**Kick-off: foldable dual-camera quadcopter drone**

A toy brand that sells only online wants a small folding quadcopter for first-time flyers. One camera films and can be aimed in flight. The second faces the ground, so that the craft holds its place indoors. Parcels get thrown about and first flights end in walls, and each return costs the brand more than it earns on the sale. This is a cheap product, at 100,000 a year.

**What it must do**
- Folded: no more than 170 x 100 x 60 mm, standing on its own supports. Opened and folded by hand, with no more than 2 N at the end of any folding part.
- Flying mass: 200 g at most.
- Hover: 16 minutes, on 21 W from a 3.7 V supply, like the rest of the brand's range.
- Filming camera: aimed from 15 degrees above the horizon to straight down, in no more than 2.5 s.
- Crashes: a part that folds out must give way before it breaks. The nose must survive a wall at 1.5 m/s. A landing support that catches in a carpet sees 10 N sideways at its tip.
- Battery: swapped without tools, impossible to insert upside down, charged from USB-C at 5 V.
- Lights that show at dusk which way the craft points.
- Use: indoors, and outdoors in calm, dry, sunny weather.

It is flown from our 2.4 GHz hand controller, which is a separate project, with pictures sent to a phone over Wi-Fi.

**How we make things**
We mould plastics and assemble consumer goods. The toolroom wants straight-pull moulds, with side pulls only where nothing else works. The final line has electric screwdrivers and no soldering stations; boards and battery packs are made on other benches. Customers must be able to change propeller blades with a small screwdriver.

---

**What 200 g and 16 minutes ask of the rotors**

At 200 g each rotor must lift 0.49 N. Two blades reaching 61.3 mm from the motor's axis should give 0.45 N at 7,700 rpm for 4.3 mN m, and 0.76 N at 10,000 rpm for 7.3 mN m. Scaled to 0.49 N, hover takes 4.7 mN m. A 1404 brushless outrunner is rated at 5 mN m and peaks at 7.5, so it holds hover, with little to spare at full throttle. It drives the blades directly, on two 1.5 x 4 x 2 mm ball bearings.

Geared brushed motors are cheaper. Hover needs 4 x 4.3 mN m x 806 rad/s = 13.9 W at the shafts, and the electronics and lamps take up to 3 W. If a geared brushed drive is 50% efficient, the total is 31 W and the flight ends after 11 minutes. Within 21 W, motors and drivers must reach about 77%. That is a lot to ask of small motors and must be measured.

A 1,800 mAh cell holds 6.7 Wh. Using 85% of it at 21 W gives 0.27 h, or 16 minutes.

**Folding 320 mm of rotors into 100 mm**

Open, the motors stand 196 mm apart in front, 199 mm behind and 160 mm fore and aft. With 122.6 mm rotors, a rigid frame would be about 320 mm wide, so the arms fold.

Arms side by side at one height would need 41 mm of body plus four 10 mm arms, 81 mm before clearances and motor cups, and the outer pair would pivot about 15 mm off the body's sides, on ears exposed to a crash. I stack them. The front arms lie high and fold back, and the rear arms lie low and fold forward beneath them. The motor seats are 21.6 mm apart in height. The price is an order of opening: front first, then rear.

Each arm swings 115 degrees. At 90 degrees the front and rear motors would be only 87 mm apart, and the rotors would overlap in plan.

**A fold that holds in flight and lets go in a crash**

The fold axes are vertical, so lift does not try to fold the arms. What remains is mainly the motor's reaction, 7.5 mN m at most. A friction washer has no definite end position, and a moulded snap finger would creep while the craft sits folded in its box. I use a stainless leaf, 0.3 x 6 mm, whose nose rides over a lobe on the arm's eye. It presses with 4 N at either stop and about 13 N on the crest. An arm leaves its stop at 0.06 N m, eight times the motor's reaction, and lets go at 0.11 N m. That is 0.11 / 0.0905 = 1.2 N at a front motor, and 1.3 N at a rear one.

Full thrust puts 0.76 N x 90.5 mm = 69 N mm on the eye. Flat seats reaching 6.9 mm from the axis take it, with 0.15 mm of end play, so the 5 mm post is not the only support.

**Aiming the camera without exposing it**

A fixed wide lens with a cropped picture has no moving parts, but looking both ahead and straight down would use a small share of its pixels. An open gimbal would hang unprotected in a crash. The camera therefore sits in a 38 mm ball that turns in a dish with 1.4 mm of clearance. A 2 g servo inside the ball turns it against the right bracket. Even 14 g acting 10 mm off the axis needs only 1.4 mN m of the 10 mN m rated. The left journal is hollow, 3.6 mm, for the leads. The face's rim stands 0.3 mm proud of the lens rings, so a flat wall meets the rim and not the lens.

The front rotors reach a wall first, but their arms fold back, so the nose must bear the crash alone. Stopping from 1.5 m/s in 10 ms means 0.2 x 1.5 / 0.01 = 30 N, but takes 7.5 mm of give. Within the ball's 1.4 mm of clearance it means 0.5 x 0.2 x 1.5 x 1.5 / 0.0014 = 161 N. The brackets pass it to the nose liner, and ribs in the lower shell back the liner.

**Standing up, folded and open**

Folded, the craft stands on two nose feet and on the front arms' 31 mm legs, which then hang beyond the tail. Open, the legs have moved to the front, and short feet under the rear motors carry the tail. Those feet end 4.6 mm higher, so the craft rests on them and the nose feet, 2 degrees nose up.

Each leg is one piece with its arm's cover. A wall in the cover carries a landing straight to the motor's seat, and two screws, 5.5 mm either side of the motor's axis, hold it against side loads.

**A battery that slides in like a drawer**

The pack enters from the tail on two rails. A sprung tongue under its floor latches it and blocks it upside down. Full throttle draws about 13 A; the connector is rated at 15 A and the cell at 27 A. A 0.9 mm gap over the cell lets it swell. The USB-C socket is in the pack's side, so the pack comes out to charge.

**Plastics and moulds for 100,000 a year**

Shells, covers and pack are injection-moulded ABS and the arms polycarbonate, both in UV-stabilised grades, mostly with 1.0 to 1.2 mm walls. Most outer faces have about 1 degree of draft, and most ribs 0.6. The frame and the liner each need two side pins for screw holes, and the tray one slide behind its latch. Blades are nylon, which bends in a knock. The ball is smoke-tinted polycarbonate, so LEDs shine through it while the inside stays hidden. The camera window and the lamp bars are clear polycarbonate, the bars frosted. The springs are sheared from strip and formed on a multi-slide, 400,000 a year.

**Getting wires through four pivots**

Each motor's three 24 AWG leads run along the arm, round the pivot post and out of the eye. The 6.8 x 1.8 mm plug passes windows at least 7.3 mm wide, so a motor arrives with its lead finished. Signal, camera and lamp leads have plugs as well. The pod's leads must pass the 3.6 mm journal before their crimped contacts are clicked into the plugs. A bought Wi-Fi module in the belly takes both cameras and works out drift from the lower one; the 2.4 GHz radio is on the main board. The battery plug and the leads of the LED boards are soldered on the board bench. The final line therefore solders nothing.

**Assembly and repair**

Arms, nose and pack are built as units. The rear arms drop on posts in the lower shell; the frame closes over them and is screwed from below. The nose slides in, then come the front arms, the main board and the top shell. The front blades follow, then the battery. The rear blades go on earlier, before the front arms cover them.

A blade comes off with one screw. To reach a motor's screws, the arm's cover must come off first. To open the top shell, two pressed caps must be prised out.

**Check against the brief**

- Folded size: met, 153 x 90 x 54 mm against 170 x 100 x 60.
- Folding force: met by calculation, 1.3 N at most, at a rear motor, against 2 N.
- Mass: to be weighed. I budgeted 160 g, but the pieces add up to an estimated 184 g, still under 200 g.
- 16 minutes on 21 W: to be tested. It holds only near 184 g, where each rotor lifts 0.45 N, and at the assumed motor efficiency. A thicker eye, as below, will add to the mass.
- Camera range: met, 20 degrees up to 90 down. At 60 degrees/s, the required 105 degrees take 1.75 s of the 2.5 s allowed.
- Giving way in a crash: not met. The arms give way only toward the folded position. A blow from behind on a front arm, or from ahead on a rear one, runs against its stop, where the arm cannot fold away, and the body leaves no room to swing it much further. There the arm and its stop have still to be sized to bend and spring back instead of breaking. An upward blow on a motor is the other weak spot: the eye may see 10 MPa for each newton if only its bore holds it. ABS bears about 40, so the arms are polycarbonate, which bears about 60 and adds cost and 2.6 g. That still allows only 6 N, against at least 30 N reckoned for the nose. A thicker eye has to be worked out, sized for a fall, with the motor's leads still passing round its hub. Both are to be drop-tested.
- Thrown parcels: not shown. The packaging has still to be designed, and the folded craft dropped in it.
- Nose against a wall: not yet met. The brackets and liner must be worked out for 161 N, or the nose given 7.5 mm of give. Struck off-centre, the rim passes even 30 N x 11 mm = 0.33 N m to a servo that peaks at 0.03, so its drive needs a slipping clutch. The nose is then to be tested.
- 10 N at a leg: not yet met. By calculation it is borne when the pull is along the arm, which is to be tested. The leg itself sees about 9 MPa and its cover an estimated 29. Pulled along the arm, the eye takes 10 N x 40 mm = 400 N mm, or 10 x 400 / 90.5 = 44 MPa if only its bore holds it, more than ABS bears but within polycarbonate's 60. A rear foot's tip is only 11 mm below the middle of its eye, which makes 12 MPa, and the 7.5 mm nose feet see about 1. A pull that drives the arm against its stop is not covered until that stop is sized.
- Battery: met for tool-free swapping, keying and USB-C. Charging is slow: 1.8 Ah / 0.4 A = 4.5 h.
- Heading lights: the ball glows in colour and the rear arms carry white bars. Visibility at dusk is to be tested, as are indoor position hold, both radio links and life in sunlight.
- Blade change and no soldering on the final line: met.
- Cost: not costed. The many small screws are its weak point.
- Stopping the motors: to be tested. The power key and the radio's stop command work through firmware. If the controller hangs, the power key and the battery both lie between turning rotors, so a watchdog chip on the main board, outside the controller, waits for pulses from its control loop. After 0.2 s without one it holds the motor drivers' chips in reset, and resistors at the gates keep their transistors off. This is to be tried with the firmware halted.

The model that follows has neither the thicker eye nor arms and stops sized to spring back, nor the servo's clutch, nor a nose worked out for the wall, and must not be released without them.

design.py (build123d, millimetres) builds the pieces and their assembly, and ends with product, the parts list, where each made piece names the folder of its shop programs. Its other words: bodies: what moves as one, the first standing still; joins: how the copies of a body hold; joints: a tree, each at 0 in the pose drawn; stops: copies that meet at the end of a range; followers: pushed along until they touch; cables: drawn only; order: each copy with the way it comes from, and how far; show: about six seconds of the product at work; bends: pressed aside as the other moves; limbs: a latch, tab or flap that bends as part of its piece; yearly: how many are made in a year; spec: the ratings, loads, sizes and flows of such a product; drives: what moves each axis; balances: it walks, flies, swims or balances. Part 1 of 3:

FILE: design.py
"""CZ25 folding quadcopter with a tilting ball camera, drawn folded. The nose points to -y; +x is the craft's left."""

import math
from functools import cache

from build123d import *


# Mouldings in general
WALL = 1.2
DRAFT = 1  # degrees
CORE_DRAFT = 0.6  # degrees, on ribs, posts and wells
EDGE_BLEND = 0.6  # on the brow and along the arms' shoulders
SMALL, LARGE = 1.4, 1.7  # thread-forming screws
PILOT = {SMALL: 1.1, LARGE: 1.35}
CLEAR = {SMALL: 1.6, LARGE: 2.0}
WELL = {SMALL: 3.1, LARGE: 3.6}
BOSS = {SMALL: 3.2, LARGE: 4.0}

# Heights of the body above the floor
BELLY, CHIN, REAR_SEAM, SEAM, STEP, SILL, LINTEL = 7.5, 12.5, 20, 25.5, 32.7, 36, 43.2
PLATE_TOP = STEP + WALL
SEAM_DROP = (93, 98)  # y between which the seam falls to the rear ears

# Deck: crowned both ways
CREST_Y, CREST_Z, DECK_R_ALONG, DECK_R_ACROSS = 38, 51, 480, 135
# Upper body: y, half width, width and drop of the shoulder's bevel
JACKET_ROWS = [(4, 23.7, 1.6, 0.3), (12, 24.2, 1.6, 0.3), (24, 25.7, 1.6, 0.3), (34, 26.8, 1.6, 0.3), (41, 26.7, 4, 1), (47, 25.2, 7.5, 2.2), (54, 22.2, 6.5, 2.8),
               (62, 20.6, 4.8, 2.7), (75, 20.4, 3.8, 2), (90, 20.2, 3, 1), (104, 19.4, 3, 0.9), (116, 18.8, 3, 1.2)]
JACKET_FRONT, JACKET_TAIL, SHOULDER_R = 11.8, 113.5, 0.9
JACKET_PLAN = [(32, -5), (32, 99), (16, JACKET_TAIL, 5)]  # trims the tail's corners
BROW_PLAN, BROW_Z, BROW_LEAN = [(0, 7, 100), (16.6, 7.7, 1.5), (19.2, 12, 2), (32, 19.6)], 49.3, 14  # front edge of the top shell

# Lower body and hood: half plan as x, y, corner radius
CHEEK_X, WAIST_X, TAIL_Y = 22.6, 19.8, 116
HULL_PLAN = [(0, 5.8, 100), (18.6, 6.6, 7), (CHEEK_X, 9.8, 2.8), (CHEEK_X, 27, 15), (WAIST_X, 42, 15), (WAIST_X, TAIL_Y, 2.2)]
HOOD_END, HOOD_DROP, HOOD_EDGE = 17, 1.3, 0.8
ARCH_PLAN = [(21.1, CHIN), (20.7, 46.2, 10), (0, 46.8, 100)]  # x, z, corner radius
ARCH_LIP, ARCH_LIP_INSET = 0.7, 0.55  # a rebate along the arch's crown
CHEEK_MARK, CHEEK_MARK_DEEP = [(10.6, SEAM - 1), (21.6, SEAM - 1), (19.8, 29.8)], 0.2  # a sunk fin on each cheek: y, z
CHIN_BAY_R, CHIN_LEAN, BELLY_EDGE = 17.9, 15, 0.7
FOOT_AT, FOOT_STEPS, FOOT_TAPER = (17.9, 13), [(8.2, 3.5, 4.4), (6.9, 2.6, 2.2), (5.5, 1.6, 0)], 6  # each step: width, stretch aft, lower height

# Arm pivots
FRONT_PIVOT, REAR_PIVOT = (20.3, 36), (24.2, 105.5)
POST_D, HUB_D, EYE_R = 5, 7.2, 6.2  # post and hub
POST_PLAY, BORE_DRAFT = 0.15, 1.3  # the bore bears at its top, so the detent spring tips the arm up onto the seats that thrust loads
SPIGOT = 0.8  # each post's end stands in a socket of the shell above
STOP_ALONG, STOP_BACK, STOP_TOP = (7, 12.6), 12, 38  # buttress for an opened front arm
END_PLAY, SEAT_R = 0.1, (5.6, 6.9)  # each eye lies between flat seats that take the rotor's tilting moment
LUG_TOP, LUG_R = 11.3, 5.8
EAR_X, EAR_Y, EAR_EAVE = 29.2, (99.3, 111.7), 24.8
CAP_BOSS_D, CAP_TOP, CAP_RECESS_D, CAP_D, CAP_HEAD, CAP_DIMPLE_D = 12, 50.9, 8.3, 6, 1.4, 3
CAP_STEM, CAP_SCREW_Z = 2.6, 45.3
CRUSH, CRUSH_RIBS, CRUSH_D = 0.2, 4, 0.6  # ribs on the stems of caps and covers: oversize, count, diameter
# Detent. The steel leaf presses with 4 N at a stop (270 MPa) and 13 N on the crest (860 MPa).
# An arm leaves its stop at 0.06 N m, lets go at 0.11 N m, and snaps home from 16 degrees.
CAM_RAMP = [(1, 5.8), (10, 6.95), (20, 7.4)]  # degrees from either stop, radius
CAM_R, CAM_LEAD_R, CAM_LEAD_X = CAM_RAMP[-1][1], 5.4, 9  # a chamfer from this radius, round a centre so far inboard, pushes the leaf aside as the arm is put on
LEAF_T, LEAF_H, LEAF_BEND_R, LEAF_ENDS, LEAF_FOOT = 0.3, 6, 1.4, (-16.5, 8.7), 0.8  # the ends' y from the nose
NOSE_H, NOSE_SLOPE, LEAF_X, LEAF_POCKET = 2.3, 50, 7.3, (1.2, 1.8)  # the nose before it is rounded; from the pivot to the leaf; width and length of its ends' pockets
LEAF_PLAY = 0.15  # at each end: the feet rock and slide on their seats, and spread as the leaf is pressed

# Arms, drawn from the pivot along +y. inner, outer: x of the beam's two sides, at the elbow and at the motor; keel: y, z of the underside;
# ridge: y, inner and outer x of the flat top, its height
FRONT = dict(pivot=FRONT_PIVOT, way=1, opens=115, motor=(9.2, 90), cup_top=41.2, eye=(SILL + END_PLAY, LINTEL - END_PLAY / 2), dogleg=64, inner=(2.8, 4.3), outer=(13.2, 14.2), elbow_r=14,
             keel=[(18.5, SILL + END_PLAY), (25, 33.8), (79, 31.2)], ridge=[(17, 0.5, 15, 43), (27, 4.6, 10.4, 45), (45, 5.4, 10.6, 44.3), (64, 5.6, 11.6, 42.6), (81, 5.4, 13, 41.1), (88, 5.4, 13, 41)],
             screws=[(8.2, 31), (9, 73)], leg=(9.8, 94.2), leg_h=31.2, leg_ends=[(8.6, 5.6), (6, 2.2)])
REAR = dict(pivot=REAR_PIVOT, way=-1, opens=115, motor=(8.3, 87), cup_top=19.6, eye=(LUG_TOP + END_PLAY, REAR_SEAM - END_PLAY / 2), dogleg=54, inner=(1.6, 3.4), outer=(12.2, 13.3), elbow_r=5,
            keel=[(14.5, LUG_TOP + END_PLAY), (22, 8), (77, 9.6)], ridge=[(13, 0, 14, 19.7), (24, 3.9, 9.4, 21.4), (42, 4.3, 9.6, 21.2), (60, 4.6, 10.2, 20.5), (78, 4.6, 11.3, 19.5), (85, 4.6, 11.3, 19.4)],
            screws=[(7.1, 29), (8, 70)])
ARMS = {"front": FRONT, "rear": REAR}
CUP_D, CUP_H, CUP_SINK, RIDGE_SLOPE = 19.6, 10, 2.2, 0.6
COVER_T, COVER_GAP, COVER_SINK, WEB_T, LEG_CORE = 1, 0.12, 1.3, 2, 19
LEG_SCREW_X = 5.5  # a screw on either side of each front motor's axis holds the cover at its leg
WIRE_D, WIRE_PITCH, WIRE_R = 0.9, 1, 4.3  # motor leads and their circle in the eye
PLUG_WAY, PLUG_WAY_R = (2.4, 7.3), 5.9  # windows that pass a motor's plug; the one in the eye reaches to this radius
EYE_RIBS, EYE_RIB_T, SPINE_L = (50, 90, 128), 1, 13  # ribs from hub to ring, in degrees from the dog-leg, and one along it
REAR_FOOT, REAR_FOOT_TAPER, FOOT_SLOT = (7.4, 4.8, 5), 3, (3.2, 1.1)  # flush with the tip of each rear cup: width, depth, height; the slot at its top

# Lamps: a clear bar along the underside of each rear arm, with three white LEDs over it
LAMP_AT, LAMP_BAR, LAMP_PROUD, LAMP_PLAY = (7.7, 55), (22, 3.6), 0.2, 0.2  # its middle on the arm; length and width
LAMP_FLANGE, LAMP_SEAT, LAMP_SEAT_Z, LAMP_PEGS, LAMP_PEG_D = (24, 5.6, 1), (2.6, 3.2), 2.4, (-10, 10), 1.1
LAMP_BOARD, LAMP_PITCH, LAMP_LEAD_X, LAMP_LEAD_PITCH, LAMP_KEEPER_D = (23.4, 4.4, 0.8), 5, -7.6, 1.6, 2.2

# Motor 1404, from its mounting face
BELL_D, BELL_Z, BELL_TOP, BELL_PLATE, BELL_RING = 18.5, 2.5, 10, 1.4, 0.9
MOTOR_BASE_D, MOTOR_BASE_H, MOTOR_PCD, MOTOR_SCREW, SHAFT_D, TUBE_D = 15.6, 2, 9, 2, 1.5, 5.6  # mount: four M2 on a 9 circle
STATOR_D, STACK, SLOTS, POLES, AIR_GAP = 14, (3.6, 7.6), 9, 12, 0.25
BEARING_D, BEARING_H, BEARING_Z = 4, 2, (1, 6)  # 681X
BELL_HUB_D, BELL_FLOAT = 2.1, 0.05  # the bell's shoulder on the upper bearing's inner ring, and its play
BLADE_POST_X, BLADE_POST_D, BLADE_POST_H, BLADE_SCREW_L = 5.3, 3, 4.2, 4
BELL_VENT_W, BELL_VENT_ARC = 3.4, 44
BLADE_HOLE_Z = BELL_TOP + BLADE_POST_H - BLADE_SCREW_L - 1  # floor of the posts' tapped holes

# Blades: distance from the pivot, leading and trailing edge across, their heights, thickness.
# A pair lifts 0.45 N at 7,700 rpm and 4.3 mN m (hover), and 0.76 N at 10,000 rpm and 7.3 mN m.
# The pitch is a shallow 12 degrees, at which the blades of both hands lie flat and close when stowed
HUB_OUT, HUB_H, HUB_CHAMFER = 5.2, BLADE_POST_H - 2 * END_PLAY, 0.2
BLADE_OVERSWING = (132, 139)  # degrees past radial, with the trailing and with the leading edge first
BLADE_ROWS = [(1.7, 1.6, -1.6, 2.2, 2.2, 1.4), (4.5, 3, -2.9, 2.9, 2.1, 1.4), (8, 4.2, -5.4, 3.5, 1.5, 1.2), (13, 4.8, -8.6, 3.8, 0.8, 1.1), (20, 5, -9.4, 3.8, 0.6, 1),
              (30, 4.7, -8.4, 3.6, 0.7, 1), (41, 4, -6.7, 3.3, 1, 0.9), (50, 3.2, -4.9, 3, 1.3, 0.8), (56, 2.6, -3.5, 2.8, 1.6, 0.8)]
BLADE_BACK = 0.85  # share of the thickness above the chord

# Deck panel
PANEL_W, PANEL_FRONT, PANEL_T, PANEL_GAP, KEY_Y = 11.8, 55.5, 1.15, 0.25, 61.6
KEY_ROOT, KEY_GAP, KEY_STOP = 75, 0.4, PANEL_T + 1.4  # where the key bends, its idle way down to the switch, and the depth of its stop
STRIP_W, STRIP_Y, PANEL_END = 4.4, 74, JACKET_TAIL - 0.2  # the light strip runs out with the panel
STRIP_T, STRIP_FLANGE, STRIP_FLANGE_Y = PANEL_T + 0.2, 7.2, (KEY_ROOT + 0.1, 111.3)
SYMBOL_R, SYMBOL_W, SYMBOL_DEEP = 2.9, 0.6, 0.25

# Pod, drawn with z along the lens and y up
POD_Z, POD_R, POD_WALL, POD_FLAT, POD_CHEEK = 26, 19, 1.1, 15.3, 1.5
POD_RING_R, POD_RING_Z, FACE_Z = 14.4, 12.6, 15.4
FACE_BASE = [(0, -15, 11.5), (12.9, -7.4, 10), (12.9, 7.4, 10), (0, 15, 11.5)]
FACE_PLAN = [(0, -13.3, 10), (9.1, -7.6, 7.5), (9.1, 7.6, 7.5), (0, 13.3, 10)]
BEZEL_T, BEZEL_RIM, BEZEL_PEGS = 1.1, 0.5, [(-5.6, 0.5), (5.6, 0.5)]
LENS_AT, LENS_D, EYELETS_AT, EYELET_D, RING_H = (0, 4.7), (7.8, 6.4), [(-4.1, -3.9), (4.1, -3.9)], (4.4, 3.2), 1.3  # the three eyes of the window, each with a raised ring
RING_PROUD, EYELET_PUPIL = 0.3, 2
WINDOW_T, WINDOW_RIM, WINDOW_PLAY = 1.1, 0.8, 0.2  # the web behind the face that joins them
JOURNAL_D, JOURNAL_PLAY, JOURNAL_BORE = 6, 0.25, 3.6
POD_SCREWS, CARRIER_Z = [(-9, 9), (9, -9)], (4.1, 5.3)
CAMERA_W, CAMERA_H, BARREL_D, BARREL_H = 8.5, 5.5, 5.2, 4.3
SERVO_X, SERVO_Y, SPLINE_D, SPLINE_FLATS, SPLINE_END = (-10.5, 3.5), (-12, 4), 3.9, 3, 14.5
SERVO_SCREW_L, SERVO_HOLE = 5, 4.4
GLOW_BOARD, GLOW_AT = (16, 11, 0.8), (2.2, 6.2)  # LED board's size; its middle in x and its underside in y
GLOW_LEAD, SERVO_LEAD = (3.8, 0.6), (4.6, 3.6)  # where the leads are soldered to that board
TILT_UP, TILT_DOWN = 20, 90

# Trunnion brackets, drawn with z along the tilt axis, x aft and y up
DISC_Z, DISC_R, BRACKET_Z, BRACKET_NOSE = (15.6, 19), (9.7, 8.6), (16.2, 20.7), 6
BRACKET_LEAN, BRACKET_END, BRACKET_KNEE, BRACKET_HEEL = -42, 8.95, -11.4, -12.9  # slope of the arm; x of its end; y of its lower corners
TANG_Z, TANG_SCREW, TANG_END, LUG_HALF, WIRE_WAY = (18.1, 19.3), (13.6, -10.2), 2.2, 1.7, -27
DISC_NOTCH_AT, DISC_NOTCH = 211, (2.6, 1.6)  # in the disc's rim: its angle, width and depth
TRUNNION_COVER_D, TRUNNION_COVER_T, TRUNNION_STEM = 8.2, 1.1, 1.9

# Nose liner
DISH_R, LINER_Y, LINER_SCREW = 20.4, 9, (13.5, 17)
LINER_PAD = -2.6  # the flange backs each bracket down to here
LINER_STOP_X, DISH_RIB_X, DISH_RIB_TOP = 14.2, 8.8, 20  # ribs of the lower shell behind the liner's lugs and its dish

# Inside the body
NOSE_SCREW, NOSE_SCREW_Z, TAIL_SCREW = (15, 29), 24, (10, 108.5)
BOARD_W, BOARD_Y, BOARD_T, BOARD_Z, TONGUE_W, TONGUE_Y = 30, (46.6, 105.4), 1, 36.4, 18, 30
BOARD_PLAN = [(TONGUE_W / 2, TONGUE_Y, 1), (TONGUE_W / 2, BOARD_Y[0], 1), (BOARD_W / 2, BOARD_Y[0], 2), (BOARD_W / 2, BOARD_Y[1], 2)]
BOARD_HOLES = [(x, y) for x in (-12.3, 12.3) for y in (49.3, 102.7)]
BOARD_TOP = BOARD_Z + BOARD_T
MOTOR_SOCKETS, MOTOR_POLE_PITCH = {"front": (9.7, 56.2), "rear": (9.7, 95.8)}, 1.5
MOTOR_SOCKET_X, MOTOR_SOCKET, MOTOR_PLUG_X, MOTOR_PLUG = (-2.8, 3.3), (8.25, 2), (-1.7, 4.2), (6.8, 1.8)  # Molex Pico-Lock 1.5, 3 poles, mouth outward: ends; width and height
POD_SOCKET, VIDEO_SOCKET, CAMERA_SOCKETS, ANTENNA_PAD = (6.6, 42), (-6.6, 42), [(6.6, 34.2), (-6.6, 34.2)], (-2.7, 103.4)
SIGNAL_SOCKET, CAMERA_SOCKET, PLUG_PROUD = (3.2, 6.75, 4.2), (3.2, 5.5, 4.2), 1.1  # Molex PicoBlade 1.25, upright: 4 poles and 3 poles
LAMP_SOCKETS, LAMP_SOCKET = [(7.3, 103.1), (-7.3, 103.1)], (2.2, 3.8, 2.3)  # JST SUR 0.8, upright, 2 poles
SWITCH_W, SWITCH_H, SWITCH_TRAVEL = 4.5, 5, 0.25
VIDEO_W, VIDEO_Y, VIDEO_Z, VIDEO_HOLES = 23, (62, 104), 12, [(-9, 65), (9, 101)]
DOWN_CAMERA_Y = 50
VENT_X, VENT_Y, VENT = 5.5, range(70, 99, 4), (8, 1.4)
PACK_W, PACK_Y, PACK_Z, PACK_WALL, PACK_PLAY = 29, (38, 121.5), (19.5, 32.6), 1.1, 0.1
RAIL_X, RAIL_TOP, GUIDE_X, GUIDE_H = 12.9, PACK_Z[0] - PACK_PLAY, PACK_W / 2 + 0.15, 4  # the pack runs on rails and between guides, from the mouth to its plug
SHAFT_WALL = 1.4  # across the rear leads' shafts; they run on down as the rear detent springs' keepers
CELL, CELL_Y = (26, 64, 10), 87.3  # it lies on the tray's floor, with 0.9 free over it to swell
LATCH_W, LATCH_Y, LATCH_T, LATCH_Z, LATCH_RAMP = 14, (98, 124), 1.75, 15.3, 10  # a tongue under the closed floor; it lets go at 4 N
BARB_Y, BARB_H, CATCH_Z = (110.5, 114.3), 1.15, LATCH_Z - 0.15
CHARGER, CHARGER_Z, CELL_PADS, SOCKET_PADS_Y = (26.4, 14.6, 1), 26, [(2.3, 4.7), (-2.7, 4.7), (-0.2, 5.7)], -4.7
CHARGER_LEDGE_X, PACK_VENT_X, PACK_VENT = 12.3, (5.3, 7.7, 10.1), (6.6, 1.1)
CONNECTOR_W, CONNECTOR_H, CONNECTOR_Y, PIN_X, PIN_D, PIN_L = 8, 4.4, (29.4, 44), 2.1, 2, 4
CONNECTOR_Z, PLUG_BODY = CHARGER_Z + CHARGER[2], (30.7, 36.5)
USB, USB_DEPTH, USB_X = (9, 3.2), 6.8, PACK_W / 2 - 0.3  # USB-C receptacle


def slope(degrees):
    return math.tan(math.radians(degrees))


def polar(r, degrees, x=0.0, y=0.0):
    return x + r * math.cos(math.radians(degrees)), y + r * math.sin(math.radians(degrees))


def pair(x, y):
    return [(x, y), (-x, y)]


def both_sides(half):
    """A whole outline from the corners of its +x half."""
    return [*half, *((-p[0], *p[1:]) for p in reversed(half) if p[0])]


def outline(corners, inset=0.0):
    """A closed wire through corners (x, y) or (x, y, radius), moved inward by inset."""
    points = [Vector(c[0], c[1]) for c in corners]
    sense = math.copysign(1, sum(a.cross(b).Z for a, b in zip(points, points[1:] + points[:1])))
    bends = []
    for k, corner in enumerate(corners):
        come, go = (points[k] - points[k - 1]).normalized(), (points[(k + 1) % len(points)] - points[k]).normalized()
        turn = math.atan2(come.cross(go).Z, come.dot(go))
        tip = points[k] + Vector(0, 0, sense).cross(come + go).normalized() * (inset / math.cos(turn / 2))
        r = max(corner[2] - inset * sense * math.copysign(1, turn), 0.15) if len(corner) > 2 else 0
        reach = r * math.tan(abs(turn) / 2)
        bends.append((tip - come * reach, tip + (go - come).normalized() * (r / math.cos(turn / 2) - r), tip + go * reach, r))
    edges = []
    for (a, middle, b, r), following in zip(bends, bends[1:] + bends[:1]):
        edges += [Edge.make_three_point_arc(a, middle, b)] if r else []
        edges += [Edge.make_line(b, following[0])] if (following[0] - b).length > 1e-6 else []
    return Wire(edges)


def prism(corners, z0, z1, inset=0.0, draft=DRAFT, on=Plane.XY):
    """The outline at z0, drawn to z1 and narrowing on the way by draft."""
    ends = ((z0, inset), (z1, inset + abs(z1 - z0) * slope(draft)))
    return Solid.make_loft([on.offset(z) * outline(corners, by) for z, by in ends], ruled=True)


def box(x0, x1, y0, y1, z0, z1, r=0.0, draft=0.0, on=Plane.XY):
    """A block on the rectangle at z0, with corner radius r, narrowing toward z1 by draft."""
    return prism([(x, y, r) if r else (x, y) for x, y in ((x0, y0), (x1, y0), (x1, y1), (x0, y1))], z0, z1, 0, draft, on)


def pegs(d, z0, z1, spots=((0, 0),), draft=0.0, d1=None, on=Plane.XY):
    """A round of diameter d at z0 on each spot, narrowing toward z1 by draft or to d1."""
    height = abs(z1 - z0)
    d1 = d - 2 * height * slope(draft) if d1 is None else d1
    planes = [Plane(on.from_local_coords((x, y, z0)), x_dir=on.x_dir, z_dir=on.z_dir * math.copysign(1, z1 - z0)) for x, y in spots]
    return [Solid.make_cylinder(d / 2, height, p) if d1 == d else Solid.make_cone(d / 2, d1 / 2, height, p) for p in planes]


def pilots(screw, z0, z1, spots):
    """Drafted holes for thread-forming screws, from their mouths at z0; they have the pilot size half way down."""
    return pegs(PILOT[screw] + abs(z1 - z0) * slope(CORE_DRAFT), z0, z1, spots, CORE_DRAFT)


def across(corners, half=60):
    """A side view (y, z) drawn right through along x."""
    return prism(corners, -half, half, 0, 0, Plane.YZ)


def ball(r):
    return Solid.make_sphere(r, Plane(origin=(0, 0, 0), x_dir=(0, -1, 0), z_dir=(0, 0, 1)))


def flipped(shapes):
    """The shapes and their twins on the other side."""
    return [*shapes, *(s.mirror(Plane.YZ) for s in shapes)]


def even(rows, count):
    """Rows at even steps, on curves through the given rows that never overshoot them."""
    rates = [[(v - u) / (b[0] - a[0]) for u, v in zip(a, b)] for a, b in zip(rows, rows[1:])]
    slopes = [rates[0], *([2 * p * q / (p + q) if p * q > 0 else 0 for p, q in zip(a, b)] for a, b in zip(rates, rates[1:])), rates[-1]]
    out = []
    for i in range(count):
        s = rows[0][0] + (rows[-1][0] - rows[0][0]) * i / (count - 1)
        k = max(j for j in range(len(rows) - 1) if rows[j][0] <= s)
        h = rows[k + 1][0] - rows[k][0]
        t = (s - rows[k][0]) / h
        out.append([(1 + 2 * t) * (1 - t) ** 2 * a + t * (1 - t) ** 2 * h * p + t * t * (3 - 2 * t) * b + t * t * (t - 1) * h * q for a, b, p, q in zip(rows[k], rows[k + 1], slopes[k], slopes[k + 1])])
    return out


# ---------------------------------------------------------------- body

def deck_z(x, y):
    rise = DECK_R_ALONG - DECK_R_ACROSS + math.sqrt(DECK_R_ACROSS ** 2 - x ** 2)
    return CREST_Z - DECK_R_ALONG + math.sqrt(rise ** 2 - (y - CREST_Y) ** 2)


@cache
def crown(drop=0.0):
    """All that lies under the deck's surface, lowered by drop."""
    arc = Edge.make_spline([(x, CREST_Y, deck_z(x, CREST_Y) - drop) for x in range(-35, 36, 10)])
    foot = Wire.make_polygon([arc @ 1, (35, CREST_Y, 15), (-35, CREST_Y, 15), arc @ 0], close=False)
    axis = Axis((0, CREST_Y, CREST_Z - DECK_R_ALONG), (-1, 0, 0))
    return Solid.revolve(Face(Wire([arc, *foot.edges()])).rotate(axis, -6), 18, axis)


@cache
def jacket(wall=0.0):
    """The upper body, or the room inside a wall of that thickness: drafted sides, bevelled shoulders and the crowned deck."""
    rows, sections = even(JACKET_ROWS, 29), []
    for k, (y, half, bevel, drop) in enumerate(rows):
        before, after = rows[max(k - 1, 0)], rows[min(k + 1, len(rows) - 1)]
        inset = wall * math.hypot(1, (after[1] - before[1]) / (after[0] - before[0]))
        edge_x = half - (deck_z(half, y) - drop - STEP) * slope(DRAFT)
        fall = (deck_z(edge_x - bevel, y) - deck_z(edge_x, y) + drop) / bevel
        foot = Vector(half - inset + 3 * slope(DRAFT), y, STEP - 3)
        edge = Vector(edge_x - inset, y, deck_z(edge_x, y) - drop + inset * fall - wall * math.hypot(1, fall))
        crease_x = edge_x - bevel - wall / 2
        crease = Vector(crease_x, y, deck_z(crease_x, y) - wall)
        up, inward, reach = (edge - foot).normalized(), (crease - edge).normalized(), (SHOULDER_R - wall / 2) * 0.7
        side = [Edge.make_line(foot, edge - up * reach), Edge.make_tangent_arc(edge - up * reach, up, edge + inward * reach), Edge.make_line(edge + inward * reach, crease)]
        top = Edge.make_three_point_arc(crease, (0, y, deck_z(0, y) - wall), (-crease.X, y, crease.Z))
        sections.append(Wire([Edge.make_line((-foot.X, y, foot.Z), foot), *side, top, *(e.mirror(Plane.YZ) for e in reversed(side))]))
    return Solid.make_loft(sections) & prism(both_sides(JACKET_PLAN), STEP - 1 if wall else STEP, 55, wall)


def hull(z, inset=0.0, draft=DRAFT):
    """The lower body, from its widest line up or down to z."""
    return prism(both_sides(HULL_PLAN), STEP, z, inset, draft)


def below_seam(lift=0.0):
    return across([(-60, -30), (180, -30), (180, REAR_SEAM + lift), (SEAM_DROP[1], REAR_SEAM + lift), (SEAM_DROP[0], SEAM + lift), (-60, SEAM + lift)], 80)


def arch(front=0.0, back=HOOD_END):
    return prism(both_sides(ARCH_PLAN), -back, -front, 0, 0, Plane.XZ)


def cheek_gap(top=SEAM + 1):
    """The nose's opening in the lower shell."""
    return box(-ARCH_PLAN[0][0] + 0.3, ARCH_PLAN[0][0] - 0.3, -5, CHIN_BAY_R + 3, CHIN, top, draft=-CORE_DRAFT)


def swing(arm, z0, z1, draft):
    """The window that an arm's dog-leg sweeps, from its folded stop to its open one."""
    shut, wide = arm["dogleg"], arm["dogleg"] - arm["opens"]
    half = EYE_R - (z0 - arm_floor(arm)) * slope(DRAFT) + 0.03
    apex = polar(-half / math.sin(math.radians(arm["opens"] / 2)), (shut + wide) / 2)
    corners = [apex, polar(35, wide, *apex), polar(35, shut, *apex)]
    return prism([(arm["pivot"][0] + x, arm["pivot"][1] + arm["way"] * y) for x, y in corners], z0, z1, 0, draft)


def leaf_z(arm):
    return sum(arm["eye"]) / 2 - LEAF_H / 2


def leaf_ends(arm):
    """x of the face on which a detent spring's feet stand, and the span in y of each one's pocket."""
    x, y = arm["pivot"]
    tip = LEAF_T / 2 / math.sqrt(2)
    spans = [sorted(y + end + way * by for by in (tip + LEAF_PLAY, tip + LEAF_PLAY - LEAF_POCKET[1])) for end, way in zip(LEAF_ENDS, (-1, 1))]
    return x - LEAF_X - LEAF_FOOT - tip, spans


def leaf_holders(arm, floor):
    """Two posts that take the ends of a detent spring."""
    x, (fore, aft) = leaf_ends(arm)
    outer = WAIST_X - 0.9 if arm is REAR else x + LEAF_POCKET[0] + WALL
    spans = [(fore[0] - WALL, fore[1] - 0.1), (aft[0] + 0.1, min(aft[1] + WALL, TAIL_Y - 1))]
    return flipped([box(x - WALL, outer, *span, floor, leaf_z(arm) + LEAF_H - 1, draft=CORE_DRAFT) for span in spans])


def leaf_pockets(arm):
    x, spans = leaf_ends(arm)
    return flipped([box(x, x + LEAF_POCKET[0], *span, leaf_z(arm) - 0.05, arm["eye"][1] + 1, draft=-CORE_DRAFT) for span in spans])


def leaf_keepers(arm, x0, x1, z, thick=WALL):
    """Ribs that reach down from z over the ends of a detent spring."""
    return [box(x0, x1, (sum(span) - thick) / 2, (sum(span) + thick) / 2, z, leaf_z(arm) + LEAF_H + 0.15, draft=CORE_DRAFT) for span in leaf_ends(arm)[1]]


def seats(arm, floor, x_end):
    """The hub and the ring on which an eye lies; the ring ends in the wall at x_end."""
    top, spot = arm["eye"][0] - END_PLAY, [arm["pivot"]]
    ring = pegs(2 * SEAT_R[1], floor, top, spot, CORE_DRAFT)[0] - pegs(2 * SEAT_R[0], floor, top, spot, -CORE_DRAFT)
    return flipped([ring & box(0, x_end, 0, TAIL_Y, floor, top), *pegs(HUB_D, floor, top, spot, DRAFT)])


def bay_guides():
    """The frame's walls beside the battery. Aft they come down to the seam and shut the rear motors' leads into a shaft of their own."""
    x, (fore, aft) = leaf_ends(REAR)
    start, end = (sum(fore) - SHAFT_WALL) / 2, (sum(aft) - SHAFT_WALL) / 2
    walls = [box(GUIDE_X, GUIDE_X + WALL, PACK_Y[0], start + 1, STEP, STEP - GUIDE_H, draft=CORE_DRAFT), box(GUIDE_X, GUIDE_X + WALL, start, TAIL_Y - 0.6, STEP, REAR_SEAM, draft=CORE_DRAFT)]
    ends = [box(GUIDE_X + WALL / 2, WAIST_X - 0.8, *span, STEP, REAR_SEAM - 1, draft=CORE_DRAFT) - below_seam() for span in ((start, start + SHAFT_WALL), (end, TAIL_Y - 0.6))]
    return flipped(walls + ends + leaf_keepers(REAR, GUIDE_X + WALL / 2, x + LEAF_POCKET[0] + 0.4, STEP, SHAFT_WALL))


def plug_cradle(z):
    """Walls round the battery plug, from the plate up or down to z, and the way through them for the plug and its pins."""
    half, nose = CONNECTOR_W / 2 + 0.1, PIN_X + PIN_D / 2 + 0.2
    way = [(half, PLUG_BODY[0] - 0.1), (half, PLUG_BODY[1] + 0.1), (nose, PLUG_BODY[1] + 0.1), (nose, PACK_Y[0] + PIN_L + 0.5)]
    return box(-half - WALL, half + WALL, CONNECTOR_Y[0], PACK_Y[0] - 0.2, STEP, z, draft=CORE_DRAFT), prism(both_sides(way), STEP, z, draft=-CORE_DRAFT)


def arch_lip():
    crown_line = [(x - 0.3 * bool(x), z + ARCH_LIP, *r) for x, z, *r in ARCH_PLAN]
    return prism(both_sides(crown_line), -HOOD_END, 0, 0, 0, Plane.XZ) - prism(both_sides(HULL_PLAN), 0, 55, ARCH_LIP_INSET, 0)


def front_stops():
    """A ribbed wall that lies along the flank of an opened front arm."""
    face, (near, far), rib = EYE_R - (FRONT["eye"][0] - arm_floor(FRONT)) * slope(DRAFT), STOP_ALONG, 1.4
    plan = [(near, -face), (far, -face), (far, -STOP_BACK), (far - rib, -STOP_BACK), (far - rib, -face - rib), (near + rib, -face - rib), (near + rib, -STOP_BACK), (near, -STOP_BACK)]
    return flipped([Pos(*FRONT_PIVOT) * Rot(0, 0, FRONT["dogleg"] - FRONT["opens"]) * prism(plan, PLATE_TOP, STOP_TOP, draft=CORE_DRAFT)])


def post_sockets(z, spots):
    return pegs(POST_D - 0.05, z, z + SPIGOT, spots, DRAFT)


def ribbed_stem(bore, length, draft):
    """A stem down from z = 0 whose ribs are crushed in a bore of that size."""
    crests = [polar((bore + CRUSH - CRUSH_D) / 2, 360 * k / CRUSH_RIBS) for k in range(CRUSH_RIBS)]
    knee = 0.6 - length
    lead_in = pegs(CRUSH_D + 2 * knee * slope(draft), knee, -length, crests, d1=CRUSH_D / 6)
    return pegs(bore - 0.2, 0, -length, draft=draft) + pegs(CRUSH_D, 0, knee, crests, draft) + lead_in


def panel_plan(grow=0.0, end=JACKET_TAIL + 3):
    half = PANEL_W / 2 + grow
    return [(-half, PANEL_FRONT - grow, half), (half, PANEL_FRONT - grow, half), (half, end), (-half, end)]


def deck_layer(corners, upper, lower):
    """The outline's share of the deck, between two depths under its surface."""
    return (prism(corners, 38, 55, draft=0) & crown(upper)) - crown(lower)


def key_stop_plan(grow=0.0):
    """The shelf on which the power key's tip comes down."""
    half, y0, y1 = 2.5 + grow, PANEL_FRONT - PANEL_GAP - WALL + grow, PANEL_FRONT + 2 + grow
    return [(-half, y0), (half, y0), (half, y1), (-half, y1)]


def brow_cut():
    plan = [*both_sides(BROW_PLAN)[:len(BROW_PLAN)], (32, -8), (-32, -8), *both_sides(BROW_PLAN)[len(BROW_PLAN):]]
    ends = [Pos(0, (z - BROW_Z) * slope(BROW_LEAN), z) * outline(plan) for z in (STEP, 55)]
    return Solid.make_loft(ends, ruled=True)


def make_top_shell():
    caps, tails = pair(*FRONT_PIVOT), pair(*TAIL_SCREW)
    with BuildPart() as shell:
        add(jacket())
        add(brow_cut(), mode=Mode.SUBTRACT)
        fillet(shell.edges(Select.NEW).filter_by(lambda edge: edge.center().Z > SILL), EDGE_BLEND)
        split(bisect_by=Plane.XY.offset(SILL))
        add(pegs(CAP_BOSS_D, LINTEL + 2, CAP_TOP, caps, DRAFT))
        fillet(shell.edges().filter_by(GeomType.CIRCLE).filter_by_position(Axis.Z, CAP_TOP, CAP_TOP), 0.6)
        add(jacket(WALL), mode=Mode.SUBTRACT)
        add(flipped([swing(FRONT, SILL - 1, LINTEL, DRAFT)]), mode=Mode.SUBTRACT)
        # pivot bosses with their screw wells
        add(pegs(CAP_RECESS_D + 2, CAP_TOP - 1, CAP_TOP - CAP_HEAD - WALL, caps))
        add(pegs(HUB_D, CAP_TOP - CAP_HEAD, LINTEL, caps, DRAFT))
        add(post_sockets(LINTEL, caps), mode=Mode.SUBTRACT)
        add(pegs(CAP_RECESS_D, CAP_TOP, CAP_TOP - CAP_HEAD, caps, 5) + pegs(WELL[LARGE], CAP_SCREW_Z, CAP_TOP, caps, -DRAFT) + pegs(CLEAR[LARGE], CAP_TOP, LINTEL, caps), mode=Mode.SUBTRACT)
        # ribs that keep the front detent springs down
        x = leaf_ends(FRONT)[0]
        add(flipped([rib & crown(WALL / 2) for rib in leaf_keepers(FRONT, x - 0.6, x + LEAF_POCKET[0] + 0.4, CREST_Z)]))
        # recess and ledge for the deck panel
        add(deck_layer(panel_plan(PANEL_GAP + WALL, JACKET_TAIL - 0.8), WALL / 2, PANEL_T + WALL))
        add(deck_layer(key_stop_plan(), WALL / 2, KEY_STOP + WALL))
        add(deck_layer(panel_plan(PANEL_GAP), -1, PANEL_T), mode=Mode.SUBTRACT)
        add(prism(panel_plan(PANEL_GAP, KEY_ROOT), 38, 55, draft=0) - deck_layer(key_stop_plan(), KEY_STOP, KEY_STOP + WALL), mode=Mode.SUBTRACT)
        add(box(-STRIP_FLANGE / 2 - 0.3, STRIP_FLANGE / 2 + 0.3, KEY_ROOT - 1, STRIP_FLANGE_Y[1] + 0.3, 38, 55), mode=Mode.SUBTRACT)
        add(deck_layer(strip_plan(STRIP_W + 0.4, KEY_ROOT, JACKET_TAIL + 3), -1, STRIP_T + 0.05), mode=Mode.SUBTRACT)
        # screw bosses at the tail
        add(pegs(BOSS[LARGE], SILL, deck_z(*TAIL_SCREW) - 0.7, tails, -DRAFT))
        add(pilots(LARGE, SILL, SILL + 7, tails), mode=Mode.SUBTRACT)
    return shell.part


def gable(inset=0.0):
    """All that lies under the sloping roof of an ear."""
    pitch = (STEP - EAR_EAVE) / (EAR_X - WAIST_X)
    sink = inset * math.hypot(1, pitch)
    corners = [(15, REAR_SEAM - 2), (EAR_X + 2, REAR_SEAM - 2), (EAR_X + 2, EAR_EAVE - 2 * pitch - sink), (WAIST_X - 2, STEP + 2 * pitch - sink), (15, STEP + 2 * pitch - sink)]
    return prism(corners, -120, -90, 0, 0, Plane.XZ)


def ear(inset=0.0, bottom=REAR_SEAM):
    """The gabled lug over a rear arm's eye, or the room inside it."""
    root = WAIST_X - 0.8 - 2 * inset
    return prism([(root, EAR_Y[0]), (EAR_X, EAR_Y[0], 1.8), (EAR_X, EAR_Y[1], 1.8), (root, EAR_Y[1])], bottom, STEP, inset, DRAFT if inset else -DRAFT) & gable(inset)


def hood_room(inset=WALL, drop=HOOD_DROP + WALL, end=HOOD_END + 1):
    return (prism(both_sides(HULL_PLAN), STEP - 1, 52, inset + 0.12, CORE_DRAFT) & crown(drop)) & box(-30, 30, 0, end, STEP - 1, 55)


def make_frame():
    posts, rears, noses, tails = pair(*FRONT_PIVOT), pair(*REAR_PIVOT), pair(*NOSE_SCREW), pair(*TAIL_SCREW)
    with BuildPart() as hood:
        add(hull(52) & crown(HOOD_DROP))
        fillet(hood.faces().sort_by(Axis.Z)[-1].edges(), HOOD_EDGE)
        add(across([(0, STEP), (TAIL_Y + 1, STEP), (TAIL_Y + 1, PLATE_TOP), (HOOD_END + 0.3, PLATE_TOP), (HOOD_END, 52), (0, 52)]), mode=Mode.INTERSECT)
    with BuildPart() as rim:
        add(jacket() & prism(both_sides([(CHEEK_X - 1, JACKET_FRONT - 1), (30, JACKET_FRONT + 3), (30, 120)]), STEP, SILL, draft=0))
        add(jacket(WALL).mirror(Plane.XY.offset(SILL)) & box(-30, 30, HOOD_END - 4, 120, PLATE_TOP, SILL + 1), mode=Mode.SUBTRACT)
    with BuildPart() as frame:
        add([hull(REAR_SEAM), hood.part, rim.part, *flipped([ear()])])
        add(below_seam(), mode=Mode.SUBTRACT)
        add([hull(REAR_SEAM - 1, WALL + 0.15, -CORE_DRAFT), *flipped([ear(WALL, REAR_SEAM - 1)]), hood_room(), arch(), arch_lip()], mode=Mode.SUBTRACT)
        add(across(CHEEK_MARK) - hull(REAR_SEAM, CHEEK_MARK_DEEP), mode=Mode.SUBTRACT)
        # openings in the plate for the liner, the leads and cooling, and the battery's mouth
        dish = math.sqrt((DISH_R + WALL) ** 2 - (STEP - POD_Z) ** 2) + 0.1  # the plate's edge backs the dish
        add(pegs(2 * dish, STEP - 0.5, SILL)[0] & box(-18, 18, HOOD_END - 1, 30, STEP - 1, SILL), mode=Mode.SUBTRACT)
        add([box(-9, 9, HOOD_END, CONNECTOR_Y[0], STEP - 1, SILL, 2), *(box(-8, 8, y, y + 9, STEP - 1, SILL, 3) for y in (49, 66, 78, 90))], mode=Mode.SUBTRACT)
        x, y = GUIDE_X + WALL, MOTOR_SOCKETS["rear"][1]
        add(flipped([box(x, x + PLUG_WAY[0], y - PLUG_WAY[1] / 2, y + PLUG_WAY[1] / 2 + 1, STEP - 1, SILL, 0.6)]), mode=Mode.SUBTRACT)
        add(box(-GUIDE_X - 0.1, GUIDE_X + 0.1, TAIL_Y - 3, TAIL_Y + 3, STEP, REAR_SEAM - 1, draft=-CORE_DRAFT), mode=Mode.SUBTRACT)
        # front pivot posts, seats, stops and detent holders
        end = LINTEL + SPIGOT
        add(seats(FRONT, PLATE_TOP, FRONT_PIVOT[0] + 5.8) + pegs(POST_D, SILL - 1, end, posts, CORE_DRAFT) + front_stops() + leaf_holders(FRONT, PLATE_TOP))
        chamfer(frame.edges().filter_by(GeomType.CIRCLE).filter_by_position(Axis.Z, end, end), 0.3)
        add(pilots(LARGE, end, SILL + 0.3, posts) + leaf_pockets(FRONT), mode=Mode.SUBTRACT)
        # bosses for the rear pivots, the lower shell, the top shell and the board
        x, y = REAR_PIVOT
        tie = box(x, EAR_X, y - 2.2, y + 2.2, STEP, REAR_SEAM, draft=DRAFT)
        add(flipped([(tie + pegs(HUB_D + 0.2, STEP, REAR_SEAM, [REAR_PIVOT], DRAFT)) & ear(WALL / 2)]) + bay_guides())
        add(pegs(2.4, PLATE_TOP, BOARD_Z, [(0, KEY_Y)], DRAFT))  # backs the board under the power key
        add(pegs(BOSS[LARGE], NOSE_SCREW_Z, STEP, noses, -DRAFT) + pegs(WELL[LARGE] + 2 * WALL, PLATE_TOP, SILL, tails, DRAFT) + pegs(BOSS[SMALL] + 0.4, PLATE_TOP, BOARD_Z, BOARD_HOLES, DRAFT))
        add(post_sockets(REAR_SEAM, rears) + pilots(LARGE, REAR_SEAM, REAR_SEAM + 6.5, rears) + pilots(LARGE, NOSE_SCREW_Z, NOSE_SCREW_Z + 7, noses) + pilots(SMALL, BOARD_Z, STEP, BOARD_HOLES), mode=Mode.SUBTRACT)
        add(pegs(WELL[LARGE], STEP, SILL - WALL, tails) + pegs(CLEAR[LARGE], STEP, SILL, tails), mode=Mode.SUBTRACT)
        # blocks for the liner's screws
        x, z = LINER_SCREW[0], POD_Z + LINER_SCREW[1]
        add(flipped([box(x - 1.8, x + 1.8, LINER_Y + 2 * WALL - 0.1, HOOD_END - 0.3, deck_z(x, HOOD_END) - HOOD_DROP - WALL / 2, z - 1.8, draft=CORE_DRAFT)]))
        add(pegs(PILOT[SMALL], -LINER_Y, -HOOD_END, pair(x, z), on=Plane.XZ), mode=Mode.SUBTRACT)
        # cradle that takes the push and pull on the battery plug and carries the board's tongue
        for z in (CONNECTOR_Z, BOARD_Z):
            walls, way = plug_cradle(z)
            add(walls)
            add(way, mode=Mode.SUBTRACT)
    return frame.part


def lug(inset, z0, z1):
    """The shelf under a rear arm's eye."""
    x, y = REAR_PIVOT
    return prism([(WAIST_X - 3 - inset, y - LUG_R), (x + LUG_R, y - LUG_R, LUG_R), (x + LUG_R, y + LUG_R, LUG_R), (WAIST_X - 3 - inset, y + LUG_R)], z0, z1, inset)


def tub_room(inset, floor, top=SEAM + 1):
    return prism(both_sides(HULL_PLAN), top, floor, inset + (STEP - top) * slope(DRAFT)) - pegs(2 * (CHIN_BAY_R + inset), BELLY, top + 1, draft=CHIN_LEAN)[0]


def rear_windows(top=SEAM + 1):
    x, y = REAR_PIVOT
    over_lug = box(WAIST_X - 3, x, y - LUG_R - 0.05, y + LUG_R - WALL + 0.05, LUG_TOP, top, draft=-DRAFT)
    return flipped([swing(REAR, LUG_TOP, top, -DRAFT) + [over_lug, *pegs(2 * CAM_R + 0.8, LUG_TOP, top, [REAR_PIVOT], -DRAFT)]])


def bay_mouth():
    """The battery's way through the tail wall, with the notch behind which its latch catches."""
    return [box(-half, half, TAIL_Y - 3, TAIL_Y + 20, z, REAR_SEAM + 1, draft=-3) for half, z in ((GUIDE_X + 0.1, RAIL_TOP), (LATCH_W / 2 + 0.4, CATCH_Z))]


def feet(width, stretch, top, z, taper):
    x, y = FOOT_AT
    return flipped([box(x - width / 2, x + width / 2, y - width / 2, y + width / 2 + stretch, top, z, width / 2, taper)])


def rib_along(x, y0, y1, top):
    """A pair of ribs on the lower shell's floor."""
    return flipped([box(x - WALL / 2, x + WALL / 2, y0, y1, BELLY + WALL, top, draft=CORE_DRAFT)])


def make_lower_shell():
    floor, rears, noses = BELLY + WALL, pair(*REAR_PIVOT), pair(*NOSE_SCREW)
    with BuildPart() as shell:
        add(hull(BELLY) & below_seam())
        fillet(shell.faces().sort_by(Axis.Z)[0].edges(), BELLY_EDGE)
        add(pegs(2 * CHIN_BAY_R, BELLY, SEAM + 1, draft=CHIN_LEAN), mode=Mode.SUBTRACT)
        add(flipped([lug(0, LUG_TOP, BELLY)]))
        add(flipped([box(WAIST_X - 2, WAIST_X + 2.6, EAR_Y[1] - 1.5, TAIL_Y - 0.5, REAR_SEAM, BELLY + 1, 0.8, DRAFT)]))  # buttress on which an opened rear arm stops
        top = BELLY + BELLY_EDGE
        for width, stretch, z in FOOT_STEPS:
            add(feet(width, stretch, top, z, FOOT_TAPER))
            top = z
        fillet(shell.edges().group_by(Axis.Z)[0], 0.7)
        add([tub_room(WALL, floor), *flipped([lug(WALL, LUG_TOP + 0.1, floor)]), cheek_gap(), *bay_mouth(), *rear_windows()], mode=Mode.SUBTRACT)
        add(feet(4.8, 2.2, floor, 1.4, 2 * FOOT_TAPER), mode=Mode.SUBTRACT)
        # ribs on which the folded rear arms stop
        cup_x, cup_y, cup_z = REAR_PIVOT[0] + REAR["motor"][0] - CUP_D / 2, REAR_PIVOT[1] - REAR["motor"][1], REAR["cup_top"] - CUP_H
        add(flipped([box(CHEEK_X - 1, cup_x + (SEAM - cup_z) * slope(CORE_DRAFT), cup_y - 1, cup_y + 1, SEAM, cup_z, draft=CORE_DRAFT)]))
        # rear pivot posts, seats and detent holders
        end = REAR_SEAM + SPIGOT
        add(seats(REAR, floor, WAIST_X - 0.4) + pegs(POST_D, LUG_TOP - 1, end, rears, CORE_DRAFT) + leaf_holders(REAR, floor))
        chamfer(shell.edges().filter_by(GeomType.CIRCLE).filter_by_position(Axis.Z, end, end).filter_by(lambda e: e.is_closed), 0.3)
        add(pegs(WELL[LARGE], BELLY, LUG_TOP - 2, rears) + pegs(CLEAR[LARGE] - 0.1, BELLY, end, rears, -CORE_DRAFT) + leaf_pockets(REAR), mode=Mode.SUBTRACT)
        # stops that take a bump on the pod, behind the liner's lugs and behind its dish
        add(rib_along(LINER_STOP_X, TANG_SCREW[0] + TANG_END + 0.03, NOSE_SCREW[1], POD_Z + TANG_SCREW[1] + LUG_HALF))
        dish, chin = POD * ball(DISH_R + WALL + 0.1), pegs(2 * (CHIN_BAY_R + WALL / 2), BELLY, SEAM, draft=CHIN_LEAN)[0]
        add([rib - dish - chin for rib in rib_along(DISH_RIB_X, HOOD_END - 1, HOOD_END + 7, DISH_RIB_TOP)])
        # screw wells at the nose, each with a socket for the frame's boss, and ways for the driver at the tail
        add(pegs(WELL[LARGE] + 2 * WALL + 0.7, floor, NOSE_SCREW_Z + 1.2, noses, DRAFT))
        add(pegs(WELL[LARGE], NOSE_SCREW_Z - WALL, BELLY, noses, -DRAFT) + pegs(CLEAR[LARGE], BELLY, SEAM, noses) + pegs(BOSS[LARGE] + 0.15, NOSE_SCREW_Z, SEAM, noses, -DRAFT), mode=Mode.SUBTRACT)
        add(pegs(WELL[LARGE] + 0.8, BELLY, floor, pair(*TAIL_SCREW)), mode=Mode.SUBTRACT)
        add(rib_along(RAIL_X, PACK_Y[0], TAIL_Y - 0.8, RAIL_TOP))  # rails that carry the battery
        # seats for the video board and the downward camera, and vents
        add(pegs(BOSS[SMALL] + 0.2, floor, VIDEO_Z, VIDEO_HOLES + [(-x, y) for x, y in VIDEO_HOLES], DRAFT))
        add(pilots(SMALL, VIDEO_Z, floor - 0.25, VIDEO_HOLES + [(-x, y) for x, y in VIDEO_HOLES]), mode=Mode.SUBTRACT)
        half, ledge = CAMERA_W / 2 + 0.03, BELLY + 0.5 + BARREL_H
        with Locations((0, DOWN_CAMERA_Y)):
            add(box(-half - WALL, half + WALL, -half - WALL, half + WALL, floor, ledge + 2.5, 1.2, CORE_DRAFT))
            add(box(-half, half, -half, half, ledge, ledge + 2.5, 0.3), mode=Mode.SUBTRACT)
            add(box(0.6 - half, half - 0.6, 0.6 - half, half - 0.6, ledge, floor, 0.6, DRAFT), mode=Mode.SUBTRACT)
            add(pegs(BARREL_D + 0.3, BELLY, floor), mode=Mode.SUBTRACT)
        with BuildSketch(Plane.XY.offset(BELLY)):
            with Locations([(x, y) for x in (-VENT_X, VENT_X) for y in VENT_Y]):
                SlotOverall(*VENT)
        extrude(amount=WALL, mode=Mode.SUBTRACT)
    return shell.part


def strip_plan(width, y0, y1):
    half = width / 2
    return [(-half, y0, 1.4), (half, y0, 1.4), (half, y1), (-half, y1)]

def make_deck_panel():
    """Its front end is the power key; the rest is bonded into the deck."""
    key = Plane((0, KEY_Y, deck_z(0, KEY_Y) - SYMBOL_DEEP), (1, 0, 0), (0, KEY_Y - CREST_Y, DECK_R_ALONG))
    with BuildPart() as panel:
        add(prism(panel_plan(0, PANEL_END), 38, 55, draft=0))
        add(prism(strip_plan(STRIP_W + 0.2, STRIP_Y - 0.1, JACKET_TAIL), 37, 56, draft=0), mode=Mode.SUBTRACT)
        with BuildSketch(key):  # the key's sunk mark
            Circle(SYMBOL_R + SYMBOL_W / 2)
            Circle(SYMBOL_R - SYMBOL_W / 2, mode=Mode.SUBTRACT)
            with Locations((0, -SYMBOL_R)):
                Rectangle(2.6, 3, mode=Mode.SUBTRACT)
            with Locations((0, -SYMBOL_R / 2)):
                Rectangle(SYMBOL_W, SYMBOL_R + 1)
        extrude(amount=1, mode=Mode.SUBTRACT)
        add(crown(), mode=Mode.INTERSECT)
        add(crown(PANEL_T), mode=Mode.SUBTRACT)
        add(pegs(2.2, deck_z(0, KEY_Y) - PANEL_T / 2, BOARD_TOP + SWITCH_H + KEY_GAP, [(0, KEY_Y)], DRAFT))  # plunger
    return panel.part


def make_light_guide():
    with BuildPart() as guide:
        add(deck_layer(strip_plan(STRIP_W, STRIP_Y, PANEL_END), 0, STRIP_T))
        add(deck_layer(strip_plan(STRIP_FLANGE, *STRIP_FLANGE_Y), PANEL_T, PANEL_T + 1.1))  # flange
    return guide.part


def make_pivot_cap():
    with BuildPart() as cap:
        add(pegs(CAP_D, 0, CAP_HEAD, draft=5))
        fillet(cap.edges().sort_by(Axis.Z)[-1], 0.3)
        add(ribbed_stem(WELL[LARGE] + 2 * (CAP_TOP - CAP_HEAD - CAP_SCREW_Z) * slope(DRAFT), CAP_STEM, DRAFT))
        add(pegs(CAP_DIMPLE_D, CAP_HEAD, CAP_HEAD - 0.7, draft=20), mode=Mode.SUBTRACT)
    return cap.part


def leaf_line():
    """Corners (y, z) of a detent spring's middle line: foot, leaf, nose, leaf, foot."""
    (fore, aft), base = LEAF_ENDS, NOSE_H / slope(NOSE_SLOPE)
    return [(fore, -LEAF_FOOT), (fore + LEAF_FOOT, 0), (-base, 0), (0, NOSE_H), (base, 0), (aft - LEAF_FOOT, 0), (aft, -LEAF_FOOT)]


def make_detent_spring():
    """A steel strip along y with its nose toward +z. It is drawn free, 0.6 into the cam."""
    with BuildPart() as leaf:
        with BuildSketch(Plane.YZ):
            with BuildLine():
                FilletPolyline(*leaf_line(), radius=LEAF_BEND_R + LEAF_T / 2)
            trace(line_width=LEAF_T)
        extrude(amount=LEAF_H / 2, both=True, dir=(1, 0, 0))
    return leaf.part


# ---------------------------------------------------------------- arms

def arm_floor(arm):
    return min(z for _, z in arm["keel"])


def keel_z(arm, y):
    """Height of an arm's underside."""
    line = [(-20, arm["keel"][0][1]), *arm["keel"], (120, arm["keel"][-1][1])]
    (y0, z0), (y1, z1) = next((a, b) for a, b in zip(line, line[1:]) if a[0] <= y <= b[0])
    return z0 + (z1 - z0) * (y - y0) / (y1 - y0)


def above_keel(arm, lift=0.0, top=70):
    line = [(y, keel_z(arm, y) + lift) for y in (-20, *(y for y, _ in arm["keel"]), 120)]
    return across([*line, (120, top), (-20, top)])


def arm_plan(arm):
    """Eye, dog-leg and beam."""
    way, length = arm["dogleg"], arm["motor"][1] - 5
    behind = [polar(EYE_R * math.sqrt(2), way + turn) for turn in (135, -135)]
    elbows = [(x, y0 + (x - x0) * slope(way)) for (x0, y0), x in zip(behind, (arm["inner"][0], arm["outer"][0]))]
    return [(*behind[0], EYE_R), (*behind[1], EYE_R), (*elbows[1], arm["elbow_r"]), (arm["outer"][1], length), (arm["inner"][1], length), (*elbows[0], 4)]


@cache
def arm_roof(kind, drop=0.0):
    """All that lies under an arm's top: flat over the eye, then a ridge with sloping flanks."""
    arm, sections = ARMS[kind], []
    low = arm_floor(arm) - 8
    for y, x0, x1, z in even(arm["ridge"], 12):
        x0, x1, z = x0 + drop / 4, x1 - drop / 4, z - drop
        corners = [(x0 - 8, low), (x1 + 8, low), (x1 + 8, z - 8 * RIDGE_SLOPE), (x1, z, 1.5), (x0, z, 1.5), (x0 - 8, z - 8 * RIDGE_SLOPE)]
        sections.append(Plane.XZ.offset(-y) * outline(corners))
    return Solid.make_loft(sections) + box(-12, 28, -12, arm["ridge"][0][0], low, arm["eye"][1] - drop)


def cup(arm, inset, z1):
    """The motor cup from under its rim up to z1."""
    z0 = arm["cup_top"] - CUP_H - 1
    return pegs(CUP_D + 2 * (slope(DRAFT) - inset), z0, z1, [arm["motor"]], DRAFT)[0]


def beam(kind, inset=0.0):
    """Eye, dog-leg and beam with blended shoulders, or the room inside them."""
    arm, sunk = ARMS[kind], bool(inset)
    with BuildPart() as body:
        add(prism(arm_plan(arm), arm_floor(arm) - 1 - sunk, 50, inset - (1 + sunk) * slope(DRAFT)))
        add(arm_roof(kind, inset), mode=Mode.INTERSECT)
        if not sunk:
            fillet([edge for edge in body.edges(Select.NEW) if edge.center().Y > arm["ridge"][0][0] and edge.bounding_box().size.Y > 0.1], EDGE_BLEND)
    return body.part


def detent_cam(arm):
    """The lobe of the eye that the detent spring rides over; at either stop the nose presses on a ramp."""
    a0, a1, ends = 180, 180 + arm["opens"], []
    for z, by in ((arm["eye"][0], 0), (arm["eye"][1], (arm["eye"][1] - arm["eye"][0]) * slope(CORE_DRAFT))):
        up, down = [polar(r - by, a0 + a) for a, r in CAM_RAMP], [polar(r - by, a1 - a) for a, r in reversed(CAM_RAMP)]
        crest, root = (polar(r - by, (a0 + a1) / 2) for r in (CAM_R, CAM_RAMP[0][1]))
        edges = [*Wire.make_polygon(up, close=False).edges(), Edge.make_three_point_arc(up[-1], crest, down[0]),
                 *Wire.make_polygon(down, close=False).edges(), Edge.make_three_point_arc(down[-1], root, up[0])]
        ends.append(Pos(0, 0, z) * Wire(edges))
    return Solid.make_loft(ends, ruled=True)


def cam_lead(arm):
    """What the chamfer takes off the eye's lower edge round the detent spring's nose. It runs out short of the plug's window."""
    z, out = arm["eye"][0], CAM_R + 0.3
    return pegs(2 * (CAM_LEAD_X - CAM_LEAD_R + 0.2), z - 0.2, z + out - CAM_LEAD_R, [(-CAM_LEAD_X, 0)], 45)[0]


def plug_way_at(arm):
    return 180 + arm["opens"] / 2


def plug_way(arm, grow=0.0):
    """The window through the lobe by which a motor's finished lead leaves the eye."""
    half = PLUG_WAY[1] / 2 + grow
    return box(HUB_D / 2 - 0.6, PLUG_WAY_R + grow, -half, half, arm["eye"][1], arm["eye"][0] - 0.1, 0.8 + grow, -CORE_DRAFT).rotate(Axis.Z, plug_way_at(arm))


def eye_ribs(arm):
    (low, top), half = arm["eye"], EYE_RIB_T / 2 + 0.04
    reaches = [(turn, (EYE_R - WALL / 2) / math.sin(math.radians(min(turn, 90))), low) for turn in EYE_RIBS] + [(0, SPINE_L, low + COVER_T + 0.2)]
    return [box(HUB_D / 2 - 0.4, reach, -half, half, top - WALL / 2, z, draft=CORE_DRAFT).rotate(Axis.Z, arm["dogleg"] + turn) for turn, reach, z in reaches]


def motor_screws(x=0.0, y=0.0):
    return [polar(MOTOR_PCD / 2, a, x, y) for a in (45, 135, 225, 315)]


def leg_screws(arm):
    x, y = arm["motor"]
    return [(x + side * LEG_SCREW_X, y) for side in (1, -1)] if arm is FRONT else []


def cover_screws(arm):
    return arm["screws"] + leg_screws(arm)


@cache
def arm_shell(kind):
    arm = ARMS[kind]
    (x, y), top, (eye_low, eye_top) = arm["motor"], arm["cup_top"], arm["eye"]
    seat, web = top - CUP_SINK, top - CUP_SINK - WEB_T
    with BuildPart() as shell:
        add(cup(arm, 0, top))
        fillet(shell.edges().sort_by(Axis.Z)[-1], 0.3)
        add(beam(kind))
        add(above_keel(arm), mode=Mode.INTERSECT)
        # wire channel, motor seat and the room under it
        add([beam(kind, WALL) - pegs(CUP_D - 0.4, web, top + 2, [(x, y)], DRAFT)[0], cup(arm, WALL, web)], mode=Mode.SUBTRACT)
        add(pegs(MOTOR_BASE_D + 1.2, seat, top + 2, [(x, y)], -DRAFT) + pegs(BEARING_D + 0.4, web, seat, [(x, y)]) + pegs(MOTOR_SCREW + 0.2, web, seat, motor_screws(x, y)), mode=Mode.SUBTRACT)
        add(box(x - PLUG_WAY[1] / 2, x + PLUG_WAY[1] / 2, y - 7.6, y - 7.6 + PLUG_WAY[0], web - 0.5, seat + 0.5, 0.6), mode=Mode.SUBTRACT)
        # detent cam, the lead's way out, and the hub with its ribs
        add(detent_cam(arm))
        add([plug_way(arm), cam_lead(arm)], mode=Mode.SUBTRACT)
        add(pegs(HUB_D + 0.2, eye_top, eye_low, draft=CORE_DRAFT) + eye_ribs(arm))
        bore = POST_D - 2 * (eye_top - eye_low + END_PLAY + 1) * slope(CORE_DRAFT) + POST_PLAY
        add(pegs(bore, eye_top, eye_low, draft=-BORE_DRAFT), mode=Mode.SUBTRACT)
        # bosses for the cover's screws, under the roof and under the motor's seat
        for spot in cover_screws(arm):
            end = cover_seat(arm, spot) + COVER_T
            room = cup(arm, WALL, web) if spot in leg_screws(arm) else arm_roof(kind, WALL / 2)
            add(pegs(BOSS[SMALL], end, end + 12, [spot], -CORE_DRAFT)[0] & room)
            add(pegs(PILOT[SMALL], end, end + 5, [spot]), mode=Mode.SUBTRACT)
        # pins that keep the lamp's board and bar down on the cover
        for along in LAMP_PEGS if arm is REAR else ():
            end = lamp_plane().from_local_coords((along, 0, LAMP_SEAT_Z + LAMP_BOARD[2] + 0.03))
            add(pegs(LAMP_KEEPER_D, end.Z, end.Z + 12, [(end.X, end.Y)], -CORE_DRAFT)[0] & arm_roof(kind, WALL / 2))
    return shell.part


def lamp_plane():
    """The inner face of a rear arm's cover, from the lamp's middle, with x toward the motor."""
    x, y = LAMP_AT
    rise = keel_z(REAR, y + 1) - keel_z(REAR, y)
    return Plane((x, y, keel_z(REAR, y) + COVER_T), (0, 1, rise), (0, -rise, 1))
